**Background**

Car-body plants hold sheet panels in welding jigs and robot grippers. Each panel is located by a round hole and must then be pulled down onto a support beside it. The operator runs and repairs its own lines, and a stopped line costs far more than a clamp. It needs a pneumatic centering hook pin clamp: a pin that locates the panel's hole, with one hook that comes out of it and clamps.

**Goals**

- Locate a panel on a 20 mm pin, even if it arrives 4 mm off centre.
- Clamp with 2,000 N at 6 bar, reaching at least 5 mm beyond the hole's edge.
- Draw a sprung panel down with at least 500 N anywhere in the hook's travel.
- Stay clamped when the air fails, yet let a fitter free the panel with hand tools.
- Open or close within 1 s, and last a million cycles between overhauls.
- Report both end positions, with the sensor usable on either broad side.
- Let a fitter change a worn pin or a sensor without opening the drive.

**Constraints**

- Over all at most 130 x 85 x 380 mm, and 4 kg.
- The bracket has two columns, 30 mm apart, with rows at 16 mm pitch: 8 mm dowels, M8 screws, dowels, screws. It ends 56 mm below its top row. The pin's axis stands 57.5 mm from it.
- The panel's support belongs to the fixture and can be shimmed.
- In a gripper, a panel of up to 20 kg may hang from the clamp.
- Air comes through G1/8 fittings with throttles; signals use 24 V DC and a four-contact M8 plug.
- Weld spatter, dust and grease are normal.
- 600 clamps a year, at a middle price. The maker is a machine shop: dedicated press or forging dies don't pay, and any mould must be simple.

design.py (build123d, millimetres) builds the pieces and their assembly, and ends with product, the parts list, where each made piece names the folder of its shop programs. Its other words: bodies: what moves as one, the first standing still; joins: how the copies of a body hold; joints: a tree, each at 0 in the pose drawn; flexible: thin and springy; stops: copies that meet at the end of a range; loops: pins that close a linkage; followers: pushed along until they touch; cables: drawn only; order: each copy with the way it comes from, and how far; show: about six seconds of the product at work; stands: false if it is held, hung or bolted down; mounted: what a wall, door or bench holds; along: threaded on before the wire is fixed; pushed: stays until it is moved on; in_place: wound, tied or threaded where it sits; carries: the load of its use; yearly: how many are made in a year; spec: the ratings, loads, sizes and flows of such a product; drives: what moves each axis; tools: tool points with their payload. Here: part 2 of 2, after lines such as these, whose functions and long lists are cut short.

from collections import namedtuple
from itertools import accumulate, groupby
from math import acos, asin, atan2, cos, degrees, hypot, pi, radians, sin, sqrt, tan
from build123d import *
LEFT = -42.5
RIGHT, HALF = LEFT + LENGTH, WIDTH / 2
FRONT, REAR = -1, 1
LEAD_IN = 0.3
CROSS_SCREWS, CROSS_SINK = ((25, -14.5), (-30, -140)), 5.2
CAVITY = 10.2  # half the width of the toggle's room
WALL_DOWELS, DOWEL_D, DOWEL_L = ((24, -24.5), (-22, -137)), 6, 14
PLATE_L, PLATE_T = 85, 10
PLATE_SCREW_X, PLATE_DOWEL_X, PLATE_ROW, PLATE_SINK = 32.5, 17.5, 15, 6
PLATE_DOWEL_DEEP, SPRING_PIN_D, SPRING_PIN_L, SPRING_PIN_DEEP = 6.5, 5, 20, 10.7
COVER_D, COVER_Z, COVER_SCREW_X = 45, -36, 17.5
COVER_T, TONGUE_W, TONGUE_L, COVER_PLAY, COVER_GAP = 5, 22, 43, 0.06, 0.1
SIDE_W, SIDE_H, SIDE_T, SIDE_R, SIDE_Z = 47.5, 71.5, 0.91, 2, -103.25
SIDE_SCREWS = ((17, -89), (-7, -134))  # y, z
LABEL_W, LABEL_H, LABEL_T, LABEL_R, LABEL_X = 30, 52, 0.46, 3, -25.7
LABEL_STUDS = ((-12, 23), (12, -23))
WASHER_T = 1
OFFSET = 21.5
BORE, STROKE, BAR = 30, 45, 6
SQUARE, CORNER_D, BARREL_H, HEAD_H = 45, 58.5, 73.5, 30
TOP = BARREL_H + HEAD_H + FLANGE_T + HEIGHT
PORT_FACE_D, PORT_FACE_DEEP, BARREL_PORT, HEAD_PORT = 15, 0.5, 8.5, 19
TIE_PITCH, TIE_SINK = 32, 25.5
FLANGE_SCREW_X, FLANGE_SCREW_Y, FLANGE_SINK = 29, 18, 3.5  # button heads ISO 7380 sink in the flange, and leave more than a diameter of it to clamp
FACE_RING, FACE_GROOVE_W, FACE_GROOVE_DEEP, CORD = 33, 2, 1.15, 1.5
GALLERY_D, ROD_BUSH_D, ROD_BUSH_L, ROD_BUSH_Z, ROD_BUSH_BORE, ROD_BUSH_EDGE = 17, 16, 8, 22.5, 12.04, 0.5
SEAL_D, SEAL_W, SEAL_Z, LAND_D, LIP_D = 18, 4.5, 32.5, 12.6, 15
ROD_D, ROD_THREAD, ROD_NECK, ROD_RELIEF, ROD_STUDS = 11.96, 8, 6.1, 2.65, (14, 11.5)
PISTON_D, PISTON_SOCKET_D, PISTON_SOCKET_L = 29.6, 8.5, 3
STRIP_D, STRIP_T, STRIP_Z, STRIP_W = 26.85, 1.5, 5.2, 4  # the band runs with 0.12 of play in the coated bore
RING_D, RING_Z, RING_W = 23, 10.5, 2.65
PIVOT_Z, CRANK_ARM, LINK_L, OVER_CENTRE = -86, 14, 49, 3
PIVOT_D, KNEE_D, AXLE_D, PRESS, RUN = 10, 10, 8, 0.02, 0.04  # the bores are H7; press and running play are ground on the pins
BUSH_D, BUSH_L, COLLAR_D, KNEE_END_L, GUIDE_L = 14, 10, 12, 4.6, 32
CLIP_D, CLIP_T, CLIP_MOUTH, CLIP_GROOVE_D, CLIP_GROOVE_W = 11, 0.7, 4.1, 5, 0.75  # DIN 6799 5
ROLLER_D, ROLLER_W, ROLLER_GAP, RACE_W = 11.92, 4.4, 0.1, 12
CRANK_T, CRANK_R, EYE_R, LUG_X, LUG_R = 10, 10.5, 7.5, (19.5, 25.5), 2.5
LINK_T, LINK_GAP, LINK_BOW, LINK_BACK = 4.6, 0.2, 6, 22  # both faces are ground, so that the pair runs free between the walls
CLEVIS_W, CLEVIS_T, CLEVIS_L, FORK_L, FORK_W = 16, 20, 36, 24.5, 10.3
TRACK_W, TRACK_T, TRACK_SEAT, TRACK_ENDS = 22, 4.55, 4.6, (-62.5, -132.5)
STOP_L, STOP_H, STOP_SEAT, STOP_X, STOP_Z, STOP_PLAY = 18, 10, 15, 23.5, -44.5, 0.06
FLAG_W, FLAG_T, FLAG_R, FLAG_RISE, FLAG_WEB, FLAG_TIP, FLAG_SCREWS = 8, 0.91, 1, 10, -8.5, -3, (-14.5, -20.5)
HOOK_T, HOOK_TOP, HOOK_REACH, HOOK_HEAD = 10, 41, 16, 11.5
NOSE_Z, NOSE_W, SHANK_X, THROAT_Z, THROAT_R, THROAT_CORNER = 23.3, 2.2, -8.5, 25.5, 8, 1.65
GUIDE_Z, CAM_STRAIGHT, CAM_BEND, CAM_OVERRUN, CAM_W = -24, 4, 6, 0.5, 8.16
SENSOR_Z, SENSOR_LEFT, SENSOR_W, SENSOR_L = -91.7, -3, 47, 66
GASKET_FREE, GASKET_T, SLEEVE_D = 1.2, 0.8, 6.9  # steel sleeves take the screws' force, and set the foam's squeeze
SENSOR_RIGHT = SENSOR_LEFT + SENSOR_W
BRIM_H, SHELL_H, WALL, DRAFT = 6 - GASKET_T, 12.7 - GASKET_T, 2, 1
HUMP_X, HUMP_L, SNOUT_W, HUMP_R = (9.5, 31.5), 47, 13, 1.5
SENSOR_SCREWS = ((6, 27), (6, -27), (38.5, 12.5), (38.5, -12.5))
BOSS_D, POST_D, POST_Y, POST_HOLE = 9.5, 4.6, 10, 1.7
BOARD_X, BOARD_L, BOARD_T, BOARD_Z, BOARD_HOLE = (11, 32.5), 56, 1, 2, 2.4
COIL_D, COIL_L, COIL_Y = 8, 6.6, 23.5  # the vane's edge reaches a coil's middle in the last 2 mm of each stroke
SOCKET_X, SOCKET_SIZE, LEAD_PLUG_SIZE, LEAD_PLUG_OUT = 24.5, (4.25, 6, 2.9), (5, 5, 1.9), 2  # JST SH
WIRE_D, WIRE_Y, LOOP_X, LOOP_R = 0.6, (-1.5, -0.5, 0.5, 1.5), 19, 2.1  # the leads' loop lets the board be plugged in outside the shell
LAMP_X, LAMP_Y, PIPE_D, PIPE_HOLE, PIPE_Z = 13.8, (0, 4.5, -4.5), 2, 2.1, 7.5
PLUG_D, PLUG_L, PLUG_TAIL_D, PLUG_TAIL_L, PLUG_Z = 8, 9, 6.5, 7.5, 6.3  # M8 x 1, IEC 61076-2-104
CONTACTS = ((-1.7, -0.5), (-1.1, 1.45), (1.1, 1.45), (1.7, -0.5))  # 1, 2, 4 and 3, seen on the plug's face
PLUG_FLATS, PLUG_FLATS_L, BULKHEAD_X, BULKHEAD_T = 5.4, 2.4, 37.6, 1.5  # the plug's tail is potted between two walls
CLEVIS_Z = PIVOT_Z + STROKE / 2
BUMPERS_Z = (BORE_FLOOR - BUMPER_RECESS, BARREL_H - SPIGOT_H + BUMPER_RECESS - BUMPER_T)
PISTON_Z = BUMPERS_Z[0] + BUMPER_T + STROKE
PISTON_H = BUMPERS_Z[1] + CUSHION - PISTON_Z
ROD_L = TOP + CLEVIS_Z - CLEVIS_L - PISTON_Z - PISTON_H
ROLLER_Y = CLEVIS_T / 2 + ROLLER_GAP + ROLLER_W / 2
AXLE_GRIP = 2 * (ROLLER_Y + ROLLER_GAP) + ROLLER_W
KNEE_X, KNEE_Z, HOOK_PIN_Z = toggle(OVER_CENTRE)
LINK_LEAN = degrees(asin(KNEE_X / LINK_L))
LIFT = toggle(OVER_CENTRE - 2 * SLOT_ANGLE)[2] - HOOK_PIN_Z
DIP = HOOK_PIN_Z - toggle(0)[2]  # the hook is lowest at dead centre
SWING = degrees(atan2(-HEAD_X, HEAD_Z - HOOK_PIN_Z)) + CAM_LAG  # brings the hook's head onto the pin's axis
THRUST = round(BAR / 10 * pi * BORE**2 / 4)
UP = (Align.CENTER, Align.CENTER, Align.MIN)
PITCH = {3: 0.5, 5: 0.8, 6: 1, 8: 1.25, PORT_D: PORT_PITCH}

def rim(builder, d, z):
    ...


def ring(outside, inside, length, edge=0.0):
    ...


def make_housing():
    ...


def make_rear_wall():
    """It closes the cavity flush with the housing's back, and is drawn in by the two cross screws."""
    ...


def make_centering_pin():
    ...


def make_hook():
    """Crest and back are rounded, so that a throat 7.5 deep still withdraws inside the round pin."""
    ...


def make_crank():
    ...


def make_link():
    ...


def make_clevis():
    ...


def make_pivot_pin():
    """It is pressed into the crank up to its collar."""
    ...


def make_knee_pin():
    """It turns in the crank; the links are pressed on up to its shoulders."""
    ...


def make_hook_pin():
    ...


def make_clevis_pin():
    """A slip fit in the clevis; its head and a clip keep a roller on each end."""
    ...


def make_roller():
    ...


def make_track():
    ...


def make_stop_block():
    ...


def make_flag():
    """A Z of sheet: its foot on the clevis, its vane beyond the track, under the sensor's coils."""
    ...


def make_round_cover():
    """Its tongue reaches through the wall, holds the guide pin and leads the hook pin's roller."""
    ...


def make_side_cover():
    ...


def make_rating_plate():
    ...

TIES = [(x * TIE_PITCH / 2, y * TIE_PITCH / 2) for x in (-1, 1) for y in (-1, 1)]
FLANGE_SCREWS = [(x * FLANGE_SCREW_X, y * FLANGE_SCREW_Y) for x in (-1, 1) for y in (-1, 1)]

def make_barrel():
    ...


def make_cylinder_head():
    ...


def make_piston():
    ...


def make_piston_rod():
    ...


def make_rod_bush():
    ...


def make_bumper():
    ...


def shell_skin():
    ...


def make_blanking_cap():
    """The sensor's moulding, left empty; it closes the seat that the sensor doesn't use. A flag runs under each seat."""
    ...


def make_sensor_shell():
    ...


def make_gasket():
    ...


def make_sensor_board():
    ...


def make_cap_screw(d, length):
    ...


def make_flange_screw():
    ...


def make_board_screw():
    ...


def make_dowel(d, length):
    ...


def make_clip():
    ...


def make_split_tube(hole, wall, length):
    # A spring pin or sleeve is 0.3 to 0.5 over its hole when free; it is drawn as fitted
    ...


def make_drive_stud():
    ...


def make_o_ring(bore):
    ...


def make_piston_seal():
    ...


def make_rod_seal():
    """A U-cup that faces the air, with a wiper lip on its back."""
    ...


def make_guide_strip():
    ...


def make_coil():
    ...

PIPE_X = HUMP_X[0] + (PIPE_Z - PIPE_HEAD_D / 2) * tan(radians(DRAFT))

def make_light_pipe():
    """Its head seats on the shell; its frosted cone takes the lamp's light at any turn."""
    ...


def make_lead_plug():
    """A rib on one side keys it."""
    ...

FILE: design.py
def make_lead_socket():
    with BuildPart() as socket:
        Box(*SOCKET_SIZE, align=(Align.MIN, Align.CENTER, Align.MIN))
        add(make_lead_plug(), mode=Mode.SUBTRACT)
    return socket.part


def make_plug():
    """Keyed by the uneven pattern of its four contacts."""
    with BuildPart() as plug:
        Cylinder(PLUG_D / 2, PLUG_L, align=UP)
        chamfer(rim(plug, PLUG_D, PLUG_L), 0.5)
        Cylinder(PLUG_TAIL_D / 2 - 0.05, 2 * PLUG_TAIL_L)
        with Locations(*((side * (PLUG_FLATS / 2 + 1), 0, -PLUG_TAIL_L / 2) for side in (-1, 1))):
            Box(2, PLUG_D, PLUG_FLATS_L, mode=Mode.SUBTRACT)
        with Locations((0, 0, PLUG_L)):
            Hole(2.9, 6.5)
        with Locations(*((x, y, -PLUG_TAIL_L - 2) for x, y in CONTACTS)):
            Cylinder(0.5, PLUG_TAIL_L + PLUG_L + 1, align=UP)
    return plug.part


PLUG_SEAT = Pos(SENSOR_RIGHT, 0, PLUG_Z) * Plane.YZ.location


def make_potting():
    """Poured into the snout's pocket, it seals the plug and keys it by its flats."""
    with BuildPart() as potting:
        with Locations((BULKHEAD_X, 0, BOARD_Z)):
            Box(SNOUT_W, SNOUT_W + 2 * WALL, SHELL_H, align=(Align.MIN, Align.CENTER, Align.MIN))
        add(shell_skin(), mode=Mode.INTERSECT)
        add(make_blanking_cap(), mode=Mode.SUBTRACT)
        add(PLUG_SEAT * make_plug(), mode=Mode.SUBTRACT)
    return potting.part


# ---- Places in the product ----
def across(x, y, z, way=FRONT):
    """A place in the housing; the piece's y points up, and its z toward that side."""
    return Plane((x, y, TOP + z), x_dir=(-way, 0, 0), z_dir=(0, way, 0)).location


def endwise(x, y, z, way=1):
    return Plane((x, y, TOP + z), x_dir=(0, way, 0), z_dir=(way, 0, 0)).location


def seat(side):
    """The face of a sensor seat's gasket."""
    return Plane((0, side * (HALF + GASKET_T), TOP + SENSOR_Z), x_dir=(1, 0, 0), z_dir=(0, side, 0)).location


def on_rod(z):
    return Location((OFFSET, 0, z))


if __name__ == "__main__":
    SIDES = (FRONT, REAR)
    roller, link, track, round_cover, side_cover = make_roller(), make_link(), make_track(), make_round_cover(), make_side_cover()
    bumper, gasket, coil, pipe, stud = make_bumper(), make_gasket(), make_coil(), make_light_pipe(), make_drive_stud()
    spring_pin, sleeve = make_split_tube(SPRING_PIN_D, 1, SPRING_PIN_L), make_split_tube(SLEEVE_D, 0.7, GASKET_T + BRIM_H)
    bush = ring(BUSH_D + 2 * PRESS, PIVOT_D, BUSH_L, LEAD_IN)  # its bore as fitted: it is pressed in on a sizing mandrel, which leaves 10 H7
    dowel, washer, flag, board_screw, flange_screw = make_dowel(DOWEL_D, DOWEL_L), ring(9, 5.3, WASHER_T), make_flag(), make_board_screw(), make_flange_screw()
    m3x4, m5x10, m5x12, m5x14, m5x16, m5x40, m5x60 = (make_cap_screw(*size) for size in ((3, 4), (5, 10), (5, 12), (5, 14), (5, 16), (5, 40), (5, 60)))
    cover_seats = [across(x, side * HALF, COVER_Z, side) for side in SIDES for x in (-COVER_SCREW_X, COVER_SCREW_X)]
    side_seats = [endwise(x + way * SIDE_T, y, z, way) for x, way in ((RIGHT, 1), (LEFT, -1)) for y, z in SIDE_SCREWS]
    sensor_seats = [seat(side) * Pos(x, y, BRIM_H) for side in SIDES for x, y in SENSOR_SCREWS]
    on_board = seat(FRONT) * Pos(SOCKET_X, 0, BOARD_Z + BOARD_T)
    on_washer, from_below = Pos(0, 0, WASHER_T), Rot(180, 0, 0)

    assembly = Compound(children=[
        Location((0, 0, TOP)) * make_housing(),  # Housing-1
        Location((0, 0, TOP)) * make_rear_wall(),  # Rear wall-1
        Location((0, 0, TOP)) * make_centering_pin(),  # Centering pin-1
        across(0, 0, 0) * make_hook(),  # Hook-1
        across(0, 0, PIVOT_Z) * make_crank(),  # Crank-1
        *[across(KNEE_X, side * (CRANK_T / 2 + LINK_GAP + LINK_T / 2) + LINK_T / 2, KNEE_Z) * Rot(0, 0, LINK_LEAN) * link for side in SIDES],  # Link
        across(OFFSET, 0, CLEVIS_Z) * make_clevis(),  # Clevis-1
        *[across(OFFSET, side * CLEVIS_T / 2, CLEVIS_Z, side) * flag for side in SIDES],  # Flag
        *[across(OFFSET, side * (CLEVIS_T / 2 + FLAG_T), CLEVIS_Z + z, side) * m3x4 for side in SIDES for z in FLAG_SCREWS],  # Flag screw
        *[across(OFFSET, side * CRANK_T / 4 + ROLLER_W / 2, CLEVIS_Z) * roller for side in SIDES],  # Roller
        *[across(x, side * ROLLER_Y + ROLLER_W / 2, z) * roller for x, z in ((OFFSET, CLEVIS_Z), (0, HOOK_PIN_Z)) for side in SIDES],  # Roller
        across(OFFSET, 0, CLEVIS_Z) * make_clevis_pin(),  # Clevis pin-1
        across(0, 0, HOOK_PIN_Z) * make_hook_pin(),  # Hook pin-1
        across(OFFSET, (AXLE_GRIP + CLIP_GROOVE_W - CLIP_T) / 2, CLEVIS_Z, REAR) * make_clip(),  # Clip-1
        across(KNEE_X, 0, KNEE_Z) * make_knee_pin(),  # Knee pin-1
        across(0, 0, PIVOT_Z) * make_pivot_pin(),  # Pivot pin-1
        across(0, GUIDE_L / 2, GUIDE_Z) * make_dowel(AXLE_D, GUIDE_L),  # Guide pin-1
        *[across(0, side * CAVITY, PIVOT_Z, side) * bush for side in SIDES],  # Crank bush
        *[across(0, side * (CAVITY + TRACK_SEAT - TRACK_T / 2) + TRACK_T / 2, 0) * track for side in SIDES],  # Track
        across(STOP_X, 0, STOP_Z) * make_stop_block(),  # Stop block-1
        *[across(x, CAVITY - DOWEL_L / 2, z, REAR) * dowel for x, z in WALL_DOWELS],  # Dowel
        *[across(x, CROSS_SINK - HALF, z) * m5x40 for x, z in CROSS_SCREWS],  # Cross screw
        *[Location((x, PLATE_ROW, TOP - PLATE_DOWEL_DEEP)) * dowel for x in (-PLATE_DOWEL_X, PLATE_DOWEL_X)],  # Dowel
        *[Location((x, -PLATE_ROW, TOP - SPRING_PIN_DEEP)) * spring_pin for x in (-PLATE_DOWEL_X, PLATE_DOWEL_X)],  # Spring pin
        *[Location((x, side * PLATE_ROW, TOP + PLATE_T - PLATE_SINK)) * m5x12 for side in SIDES for x in (-PLATE_SCREW_X, PLATE_SCREW_X)],  # Plate screw
        *[across(0, side * (HALF - COVER_T), COVER_Z, -side) * round_cover for side in SIDES],  # Round cover
        *[place * washer for place in cover_seats + side_seats + sensor_seats],  # Washer
        *[place * on_washer * m5x14 for place in cover_seats],  # Cover screw
        *[endwise(x, 0, SIDE_Z) * side_cover for x in (RIGHT, LEFT - SIDE_T)],  # Side cover
        *[place * on_washer * m5x10 for place in side_seats],  # Side screw
        across(LABEL_X, -HALF, SENSOR_Z) * make_rating_plate(),  # Rating plate-1
        *[across(LABEL_X + x, -HALF - LABEL_T, SENSOR_Z + z) * stud for x, z in LABEL_STUDS],  # Drive stud
        on_rod(0) * make_barrel(),  # Barrel-1
        on_rod(BARREL_H) * make_cylinder_head(),  # Cylinder head-1
        on_rod(PISTON_Z) * make_piston(),  # Piston-1
        on_rod(PISTON_Z + PISTON_H) * make_piston_rod(),  # Piston rod-1
        on_rod(PISTON_Z + RING_Z + RING_W / 2) * make_piston_seal(),  # Piston seal-1
        on_rod(PISTON_Z + STRIP_Z + 0.05) * make_guide_strip(),  # Guide strip-1
        on_rod(PISTON_Z + PISTON_H - ROD_RELIEF / 2) * make_o_ring(6),  # Rod O-ring-1
        on_rod(BARREL_H + FACE_GROOVE_DEEP / 2) * make_o_ring(FACE_RING),  # Head O-ring-1
        on_rod(BARREL_H + ROD_BUSH_Z) * make_rod_bush(),  # Rod bush-1
        on_rod(BARREL_H + SEAL_Z) * make_rod_seal(),  # Rod seal-1
        *[on_rod(z) * bumper for z in BUMPERS_Z],  # Bumper
        *[on_rod(TIE_SINK) * Pos(x, y) * from_below * m5x60 for x, y in TIES],  # Barrel screw
        *[on_rod(BARREL_H + HEAD_H + FLANGE_SINK) * Pos(x, y) * from_below * flange_screw for x, y in FLANGE_SCREWS],  # Flange screw
        *[seat(side) * Pos(0, 0, -(GASKET_T + GASKET_FREE) / 2) * gasket for side in SIDES],  # Gasket
        seat(FRONT) * make_sensor_shell(),  # Sensor shell-1
        seat(REAR) * make_blanking_cap(),  # Blanking cap-1
        seat(FRONT) * Pos(0, 0, BOARD_Z) * make_sensor_board(),  # Sensor board-1
        *[seat(FRONT) * Pos(OFFSET, y, BOARD_Z - COIL_L) * coil for y in (COIL_Y, -COIL_Y)],  # Sensing coil
        *[seat(FRONT) * Pos(OFFSET, y, BOARD_Z) * from_below * board_screw for y in (POST_Y, -POST_Y)],  # Board screw
        seat(FRONT) * Pos(PIPE_X, LAMP_Y[0], PIPE_Z) * pipe,  # Green light pipe-1
        seat(FRONT) * Pos(PIPE_X, LAMP_Y[1], PIPE_Z) * pipe,  # Red light pipe-1
        seat(FRONT) * Pos(PIPE_X, LAMP_Y[2], PIPE_Z) * pipe,  # Yellow light pipe-1
        seat(FRONT) * PLUG_SEAT * make_plug(),  # M8 plug-1
        on_board * make_lead_socket(),  # Lead socket-1
        on_board * make_lead_plug(),  # Lead plug-1
        seat(FRONT) * make_potting(),  # Potting-1
        *[seat(side) * Pos(x, y, -GASKET_T) * sleeve for side in SIDES for x, y in SENSOR_SCREWS],  # Sleeve
        *[place * on_washer * m5x16 for place in sensor_seats],  # Sensor screw
    ])


def made(folder, material, finish, **more):
    return {"folder": folder, "material": material, "finish": finish, **more}


def copies(name, first, last):
    return [f"{name}-{n}" for n in range(first, last + 1)]


def put(names, way, travel=30):
    return {"put": [names] if isinstance(names, str) else names, "from": way, "travel": travel}


def hinge(name, on, moves, x, z, **more):
    return {"name": name, "type": "hinge", "on": on, "moves": moves, "at": [x, 0, TOP + z], "axis": [0, 1, 0], **more}


def m8(male, start, end):
    return {"male": male, "d": ROD_THREAD, "pitch": PITCH[ROD_THREAD], "from": start, "to": end}


def in_sensor(x, y, z):
    return [x, -HALF - GASKET_T - z, TOP + SENSOR_Z + y]


def lead(colour, y, z, contact):
    """From a contact of the M8 plug, over the socket, and round into the keyed plug."""
    low = BOARD_Z + BOARD_T + SOCKET_SIZE[2] / 2
    way = [((SENSOR_RIGHT - PLUG_TAIL_L - 2, y, PLUG_Z + z), TO_LEFT), ((LOOP_X, contact, low + 2 * LOOP_R), TO_LEFT), ((LOOP_X - LOOP_R, contact, low + LOOP_R), BEHIND),
           ((LOOP_X, contact, low), TO_RIGHT), ((SOCKET_X - LEAD_PLUG_OUT, contact, low), TO_RIGHT)]
    return {"d": WIRE_D, "finish": f"{colour} plastic", "through": [["frame", in_sensor(*at), heading] for at, heading in way]}


ALUMINIUM, ALLOY, CASE_STEEL, WEAR_PLATE = "aluminium 6061-T6", "alloy steel 42CrMo4", "case-hardening steel 16MnCr5", "wear steel 450 HB"
ANODISED, BLACK = "anodised aluminium", "blackened steel"
ABOVE, BELOW, BEFORE, BEHIND, TO_RIGHT, TO_LEFT = [0, 0, 1], [0, 0, -1], [0, -1, 0], [0, 1, 0], [1, 0, 0], [-1, 0, 0]
LEAD_CONNECTOR = "keyed wire-to-board connector JST SH, 4 contacts, 50 V 1 A"
NOSE = [NOSE_W / 2 - HOOK_REACH, 0, TOP + NOSE_Z]

product = {
    "name": "Pneumatic centering hook pin clamp",
    "yearly": 600,
    "pieces": {
        "Housing": made("housing", ALUMINIUM, ANODISED),
        "Rear wall": made("rear_wall", ALUMINIUM, ANODISED),
        "Centering pin": made("centering_pin", CASE_STEEL, BLACK),
        "Hook": made("hook", ALLOY, BLACK),
        "Crank": made("crank", ALLOY, BLACK),
        "Link": made("link", ALLOY, BLACK),
        "Clevis": made("clevis", ALLOY, BLACK, threads=[m8(False, [0, -CLEVIS_L, 0], [0, -FORK_L, 0])]),
        "Flag": made("flag", "steel DC01", "zinc steel"),
        "Roller": made("roller", "bearing steel 100Cr6", "steel"),
        "Track": made("track", "tool steel O1", BLACK),
        "Stop block": made("stop_block", WEAR_PLATE, BLACK),
        "Round cover": made("round_cover", ALLOY, BLACK),
        "Side cover": made("side_cover", "aluminium 5052-H32", ANODISED),
        "Rating plate": made("rating_plate", "aluminium 5052-H32", "white paint"),
        "Barrel": made("barrel", ALUMINIUM, ANODISED),
        "Cylinder head": made("cylinder_head", ALUMINIUM, ANODISED),
        "Piston": made("piston", ALUMINIUM, "aluminium", threads=[m8(False, [0, 0, 0], [0, 0, PISTON_H - PISTON_SOCKET_L])]),
        "Piston rod": made("piston_rod", "steel C45", "chrome", threads=[m8(True, [0, 0, -ROD_RELIEF], [0, 0, -ROD_STUDS[0]]), m8(True, [0, 0, ROD_L + ROD_RELIEF], [0, 0, ROD_L + ROD_STUDS[1]])]),
        "Rod bush": made("rod_bush", "phosphor bronze", "bronze"),
        "Bumper": made("bumper", "rubber NBR", "black rubber"),
        "Gasket": made("gasket", "foam", "black rubber"),  # closed-cell NBR foam
        "Sensor shell": made("sensor_shell", "PBT-GF30 V0", "black plastic"),
        "Blanking cap": made("blanking_cap", "PBT-GF30 V0", "black plastic"),
        "Sensor board": made("sensor_board", "FR4", "green"),
        "Clevis pin": made("clevis_pin", CASE_STEEL, "steel"),
        "Hook pin": made("hook_pin", CASE_STEEL, "steel"),
        "Knee pin": made("knee_pin", CASE_STEEL, "steel"),
        "Pivot pin": made("pivot_pin", CASE_STEEL, "steel"),
        "Guide pin": {"bought": "hardened ground dowel pin ISO 8734 8 x 32, 60 HRC", "material": "bearing steel 100Cr6", "finish": "steel"},
        "Clip": {"bought": "DIN6799 5", "finish": BLACK},
        "Crank bush": {"bought": "sintered bronze bush ISO 2795 10 x 14 x 10", "material": "sintered bronze", "finish": "bronze"},
        "Dowel": {"bought": "ISO2338 6x14"},
        "Spring pin": {"bought": "slotted spring pin ISO 8752 5 x 20", "material": "stainless spring steel 301", "finish": "stainless steel"},
        "Sleeve": {"bought": "split spring compression limiter M5 x 6", "material": "spring steel", "finish": "zinc steel"},
        "Drive stud": {"bought": "grooved pin with round head ISO 8746 3 x 6", "material": "stainless steel 303", "finish": "stainless steel"},
        "Washer": {"bought": "washer ISO 7092 M5", "material": "steel C45", "finish": BLACK},
        # The socket screws go in with medium-strength threadlocker, which isn't drawn
        "Flag screw": {"bought": "ISO4762 M3x4", "finish": BLACK},
        "Cross screw": {"bought": "ISO4762 M5x40", "finish": BLACK},
        "Plate screw": {"bought": "ISO4762 M5x12", "finish": BLACK},
        "Cover screw": {"bought": "ISO4762 M5x14", "finish": BLACK},
        "Side screw": {"bought": "ISO4762 M5x10", "finish": BLACK},
        "Barrel screw": {"bought": "ISO4762 M5x60", "finish": BLACK},
        "Flange screw": {"bought": "ISO7380 M6x16", "finish": BLACK},
        "Sensor screw": {"bought": "ISO4762 M5x16", "finish": "stainless steel"},
        "Board screw": {"bought": "TAPPING 2.2x6.5"},
        "Piston seal": {"bought": "double-acting pneumatic piston seal 30 x 23 x 2.3", "material": "TPU", "finish": "#2f6fb5 rubber"},
        "Rod seal": {"bought": "pneumatic rod lip seal with wiper 12 x 18 x 4.5", "material": "TPU", "finish": "#2f6fb5 rubber"},
        "Guide strip": {"bought": "piston guide band 3.9 x 1.5", "material": "acetal (POM)", "finish": "white plastic", "flexible": True},
        "Rod O-ring": {"bought": "ORING 6x1.5", "material": "rubber NBR"},
        "Head O-ring": {"bought": "ORING 33x1.5", "material": "rubber NBR"},
        "Sensing coil": {"bought": "potted ferrite pot-core coil 8 x 6.6, 220 uH", "material": "ferrite", "finish": "dark grey plastic", "grams": 1},
        "Green light pipe": {"bought": "headed panel light pipe 2 mm, green", "material": "PC", "finish": "green plastic"},
        "Red light pipe": {"bought": "headed panel light pipe 2 mm, red", "material": "PC", "finish": "red plastic"},
        "Yellow light pipe": {"bought": "headed panel light pipe 2 mm, yellow", "material": "PC", "finish": "yellow plastic"},
        "M8 plug": {"bought": "M8 x 1 sensor plug connector for potting, with leads, 4 contacts, 30 V 3 A", "material": "brass C360", "finish": "nickel", "grams": 3},
        "Lead socket": {"bought": LEAD_CONNECTOR, "material": "PA6", "finish": "white plastic"},
        "Lead plug": {"bought": LEAD_CONNECTOR, "material": "PA6", "finish": "white plastic"},
        "Potting": {"bought": "two-part epoxy potting compound", "material": "resin", "finish": "black plastic"},  # bought as a liquid, and drawn as cured
    },
    "bodies": {
        "frame": ["Housing-1"],
        # Each roller turns freely on its pin, and the clevis pin, hook pin and guide pin float in their eyes; each is listed with what carries it
        "piston": ["Piston-1", "Piston rod-1", "Piston seal-1", "Guide strip-1", "Rod O-ring-1", "Clevis-1", "Clevis pin-1", "Clip-1",
                   *copies("Flag", 1, 2), *copies("Flag screw", 1, 4), *copies("Roller", 1, 4)],
        "crank": ["Crank-1", "Pivot pin-1"],
        "links": ["Link-1", "Link-2", "Knee pin-1"],
        "hook pin": ["Hook pin-1", *copies("Roller", 5, 6)],
        "hook": ["Hook-1"],
    },
    "joins": [
        ["Pivot pin-1", "Crank-1", "press"], ["Knee pin-1", "Link-1", "press"], ["Knee pin-1", "Link-2", "press"],
        ["Clip-1", "Clevis pin-1", "snap"],
        ["Crank bush-1", "Housing-1", "press"], ["Crank bush-2", "Rear wall-1", "press"],
        ["Track-1", "Housing-1", "glue"], ["Track-2", "Rear wall-1", "glue"],
        *[[name, "Housing-1", "press"] for name in copies("Dowel", 1, 4)],
        *[[name, "Housing-1", "press"] for name in copies("Spring pin", 1, 2) + copies("Drive stud", 1, 2)],
        *[[name, "Centering pin-1", "press"] for name in copies("Spring pin", 1, 2)],  # screws in the plate's two M6 holes jack it off again
        ["Rod bush-1", "Cylinder head-1", "press"], ["Bumper-1", "Barrel-1", "glue"], ["Bumper-2", "Cylinder head-1", "glue"],
        ["Piston-1", "Piston rod-1", "glue"], ["Clevis-1", "Piston rod-1", "glue"],  # screwed against the rod's shoulders with threadlocker
        *[[name, "Sensor shell-1", "press"] for name in copies("Sleeve", 1, 4)],
        *[[name, "Blanking cap-1", "press"] for name in copies("Sleeve", 5, 8)],
        *[[f"{colour} light pipe-1", "Sensor shell-1", "glue"] for colour in ("Green", "Red", "Yellow")],
        *[[name, "Sensor board-1", "solder"] for name in [*copies("Sensing coil", 1, 2), "Lead socket-1"]],
        ["M8 plug-1", "Sensor shell-1", "glue"], ["Potting-1", "Sensor shell-1", "glue"],
    ],
    "joints": [
        {"name": "stroke", "type": "slide", "on": "frame", "moves": "piston", "at": [OFFSET, 0, PISTON_Z], "axis": ABOVE, "range": [-STROKE, 0]},
        hinge("crank", "frame", "crank", 0, PIVOT_Z),
        hinge("knee", "crank", "links", KNEE_X, KNEE_Z),
        {"name": "hook lift", "type": "slide", "on": "frame", "moves": "hook pin", "at": [0, 0, TOP + HOOK_PIN_Z], "axis": ABOVE, "range": [-DIP, LIFT]},
        hinge("hook swing", "hook pin", "hook", 0, HOOK_PIN_Z, range=[0, SWING]),
    ],
    "loops": [
        {"between": ["crank", "piston"], "type": "slot", "at": [OFFSET, 0, TOP + CLEVIS_Z], "axis": BEHIND, "along": [OFFSET, 0, STROKE / 2]},
        {"between": ["links", "hook pin"], "at": [0, 0, TOP + HOOK_PIN_Z], "axis": BEHIND},
    ],
    "followers": [{"joint": "hook swing", "between": ["Hook-1", "Guide pin-1"], "pushed": True}],
    "stops": [{"joint": "stroke", "at": 0, "between": ["Crank-1", "Stop block-1"]}, {"joint": "stroke", "at": -STROKE, "between": ["Piston-1", "Bumper-1"]}],
    "drives": [{"joint": "stroke", "by": ["Barrel-1", "Piston-1"], "rated": THRUST, "peak": THRUST, "speed": 90, "brake": False}],  # it closes with 424 N, and opens with 357 N
    "tools": [{"on": "Hook-1", "at": NOSE, "payload_kg": 20}],
    # Air: 6 bar from the fixture's 5/2 valve, which its stop button cuts, through one-way throttles; the barrel's port closes the clamp, the head's opens it.
    # Supply: 24 V DC, 0.3 A at most, from the fixture's controller through the M8 plug: contact 1 (brown) plus, contact 3 (blue) minus.
    # D1 blocks a reversed supply and D5 clips surges; R4 and D6 keep the 3 mA rail of U1 and U2 under 33 V.
    # Upper coil: U1 and U3 give "closed" on contact 4 (black). Lower coil: U2 and U4 give "open" on contact 2 (white). Each is PNP, 100 mA, and short-circuit proof.
    # On the rear seat the sensor lies the other way up: contact 4 then means "open", and contact 2 "closed".
    "cables": [lead(colour, y, z, contact) for colour, (y, z), contact in zip(("brown", "white", "black", "blue"), CONTACTS, WIRE_Y)],
    # Pins, eyes, rollers, races and the cam slot go together with lithium EP grease, the bore and seals with pneumatic grease; neither is drawn
    "order": [
        {"put": ["Housing-1"]},
        put(["Crank bush-1", "Track-1", "Stop block-1", "Dowel-1", "Dowel-2"], BEHIND, 50),
        put(["Dowel-3", "Dowel-4"], ABOVE), put("Rating plate-1", BEFORE), put(copies("Drive stud", 1, 2), BEFORE),
        {"group": "clevis pin", "steps": [{"put": ["Clevis pin-1"]}, put("Roller-3", BEHIND, 40)]},
        {"group": "toggle", "steps": [
            {"put": ["Crank-1"]}, put(["Pivot pin-1", "Knee pin-1"], BEFORE, 40),
            put("Link-1", BEFORE), put("Link-2", BEHIND),  # an 8 mm mandrel keeps their upper eyes in line under the press
            put("Roller-2", BEFORE), put("Roller-1", BEFORE),  # the slot's outer end lines them up, and the slip-fit pin's chamfer finds them
            put("Clevis-1", BELOW, 60), put("@clevis pin", BEFORE, 40), put("Roller-4", BEHIND), put("Clip-1", ABOVE, 15),
            put("Flag-1", BEFORE), put(copies("Flag screw", 1, 2), BEFORE), put("Flag-2", BEHIND), put(copies("Flag screw", 3, 4), BEHIND)]},
        put("@toggle", BEHIND, 50),
        {"group": "rear wall", "steps": [{"put": ["Rear wall-1"]}, put(["Crank bush-2", "Track-2"], BEFORE)]},
        put("@rear wall", BEHIND), put(copies("Cross screw", 1, 2), BEFORE, 50),
        put("Hook-1", ABOVE, 70), put("Hook pin-1", BEFORE, 50),  # with the housing upright, through the open windows of both round covers
        put("Roller-5", BEFORE), put("Roller-6", BEHIND),
        put("Round cover-1", BEFORE), put(copies("Washer", 1, 2), BEFORE), put(copies("Cover screw", 1, 2), BEFORE), put("Guide pin-1", BEHIND, 50),
        put("Round cover-2", BEHIND), put(copies("Washer", 3, 4), BEHIND), put(copies("Cover screw", 3, 4), BEHIND),
        {"group": "piston", "steps": [
            {"put": ["Piston rod-1"]}, put("Rod O-ring-1", BELOW), put("Piston-1", BELOW), put("Piston seal-1", BELOW), {"put": ["Guide strip-1"], "in_place": "wound"}]},
        {"group": "head", "steps": [
            {"put": ["Cylinder head-1"]}, put("Rod bush-1", BELOW, 45), put("Rod seal-1", ABOVE), put(["Bumper-2", "Head O-ring-1"], BELOW),
            put("@piston", BELOW, 120)]},  # a fitting cone over the rod's thread spares the seal's lips
        put("@head", BELOW, 70), put(copies("Flange screw", 1, 4), BELOW, 130),  # a straight key in the rod's socket turns it into the clevis, which the tracks hold
        {"group": "barrel", "steps": [{"put": ["Barrel-1"]}, put("Bumper-1", ABOVE, 80)]},
        put("@barrel", BELOW), put(copies("Barrel screw", 1, 4), BELOW, 90),
        put("Centering pin-1", ABOVE, 50), put(copies("Plate screw", 1, 4), ABOVE, 100), put(copies("Spring pin", 1, 2), ABOVE, 100),
        {"group": "board", "steps": [{"put": ["Sensor board-1"]}, put(copies("Sensing coil", 1, 2), BEHIND), put(["Lead socket-1", "Lead plug-1"], BEFORE)]},

        {"group": "sensor", "steps": [
            {"put": ["Sensor shell-1"]}, put(copies("Sleeve", 1, 4), BEHIND), put("M8 plug-1", TO_RIGHT), {"put": ["Potting-1"], "in_place": "poured"},
            put(["Green light pipe-1", "Red light pipe-1", "Yellow light pipe-1"], TO_LEFT),
            put("@board", BEHIND), put(copies("Board screw", 1, 2), BEHIND), put("Gasket-1", BEHIND)]},
        put("@sensor", BEFORE), put(copies("Washer", 9, 12), BEFORE), put(copies("Sensor screw", 1, 4), BEFORE),
        {"group": "cap", "steps": [{"put": ["Blanking cap-1"]}, put(copies("Sleeve", 5, 8), BEFORE), put("Gasket-2", BEFORE)]},
        put("@cap", BEHIND), put(copies("Washer", 13, 16), BEHIND), put(copies("Sensor screw", 5, 8), BEHIND),
        put("Side cover-1", TO_RIGHT), put(copies("Washer", 5, 6), TO_RIGHT), put(copies("Side screw", 1, 2), TO_RIGHT),
        put("Side cover-2", TO_LEFT), put(copies("Washer", 7, 8), TO_LEFT), put(copies("Side screw", 3, 4), TO_LEFT),
    ],
    "show": [
        {"move": {"stroke": -STROKE}, "seconds": 1.5}, {"move": {"stroke": 0}, "seconds": 1.5}, {"light": True, "seconds": 1},
        {"move": {"stroke": -STROKE}, "seconds": 1}, {"move": {"stroke": 0}, "seconds": 1},
    ],
    "carries": [{"on": ["Hook-1"], "newtons": 2000, "way": ABOVE}],
    "stands": False,
    "mounted": ["Housing-1"],
    "spec": {
        "size": [114, 75.4, 343.5],
        "grams": 3350,
        "volts": 24,
        "flows": [{"of": "air", "bar": BAR, "in": [OFFSET + SQUARE / 2 - 2, 0, mouth], "out": [OFFSET + BORE / 3, 0, BARREL_H / 2], "open": {"stroke": at}, "bore": 2}
                  for mouth, at in ((BARREL_PORT, 0), (BARREL_H + HEAD_PORT, -STROKE))],
        "mates": [["Barrel-1", "G1/8"], ["Cylinder head-1", "G1/8"], ["Housing-1", "M8"], ["Centering pin-1", "M6"]],
        "loads": [{"on": "Hook-1", "newtons": 2000, "way": ABOVE, "at": NOSE}, {"in": "Barrel-1", "bar": BAR}],
        # The panel's support is shimmed 0.36 mm above the closed nose, at which the links and hook spring to 2,000 N; 0.1 mm more adds 540 N.
        # That force is the toggle's near dead centre; earlier in the hook's way it gives some 600 N at its weakest
        "work": [{"drive": "stroke", "by": "fluid", "out": "hook lift", "travel": round(LIFT, 1), "newtons": 2000, "rated": THRUST}],
    },
}
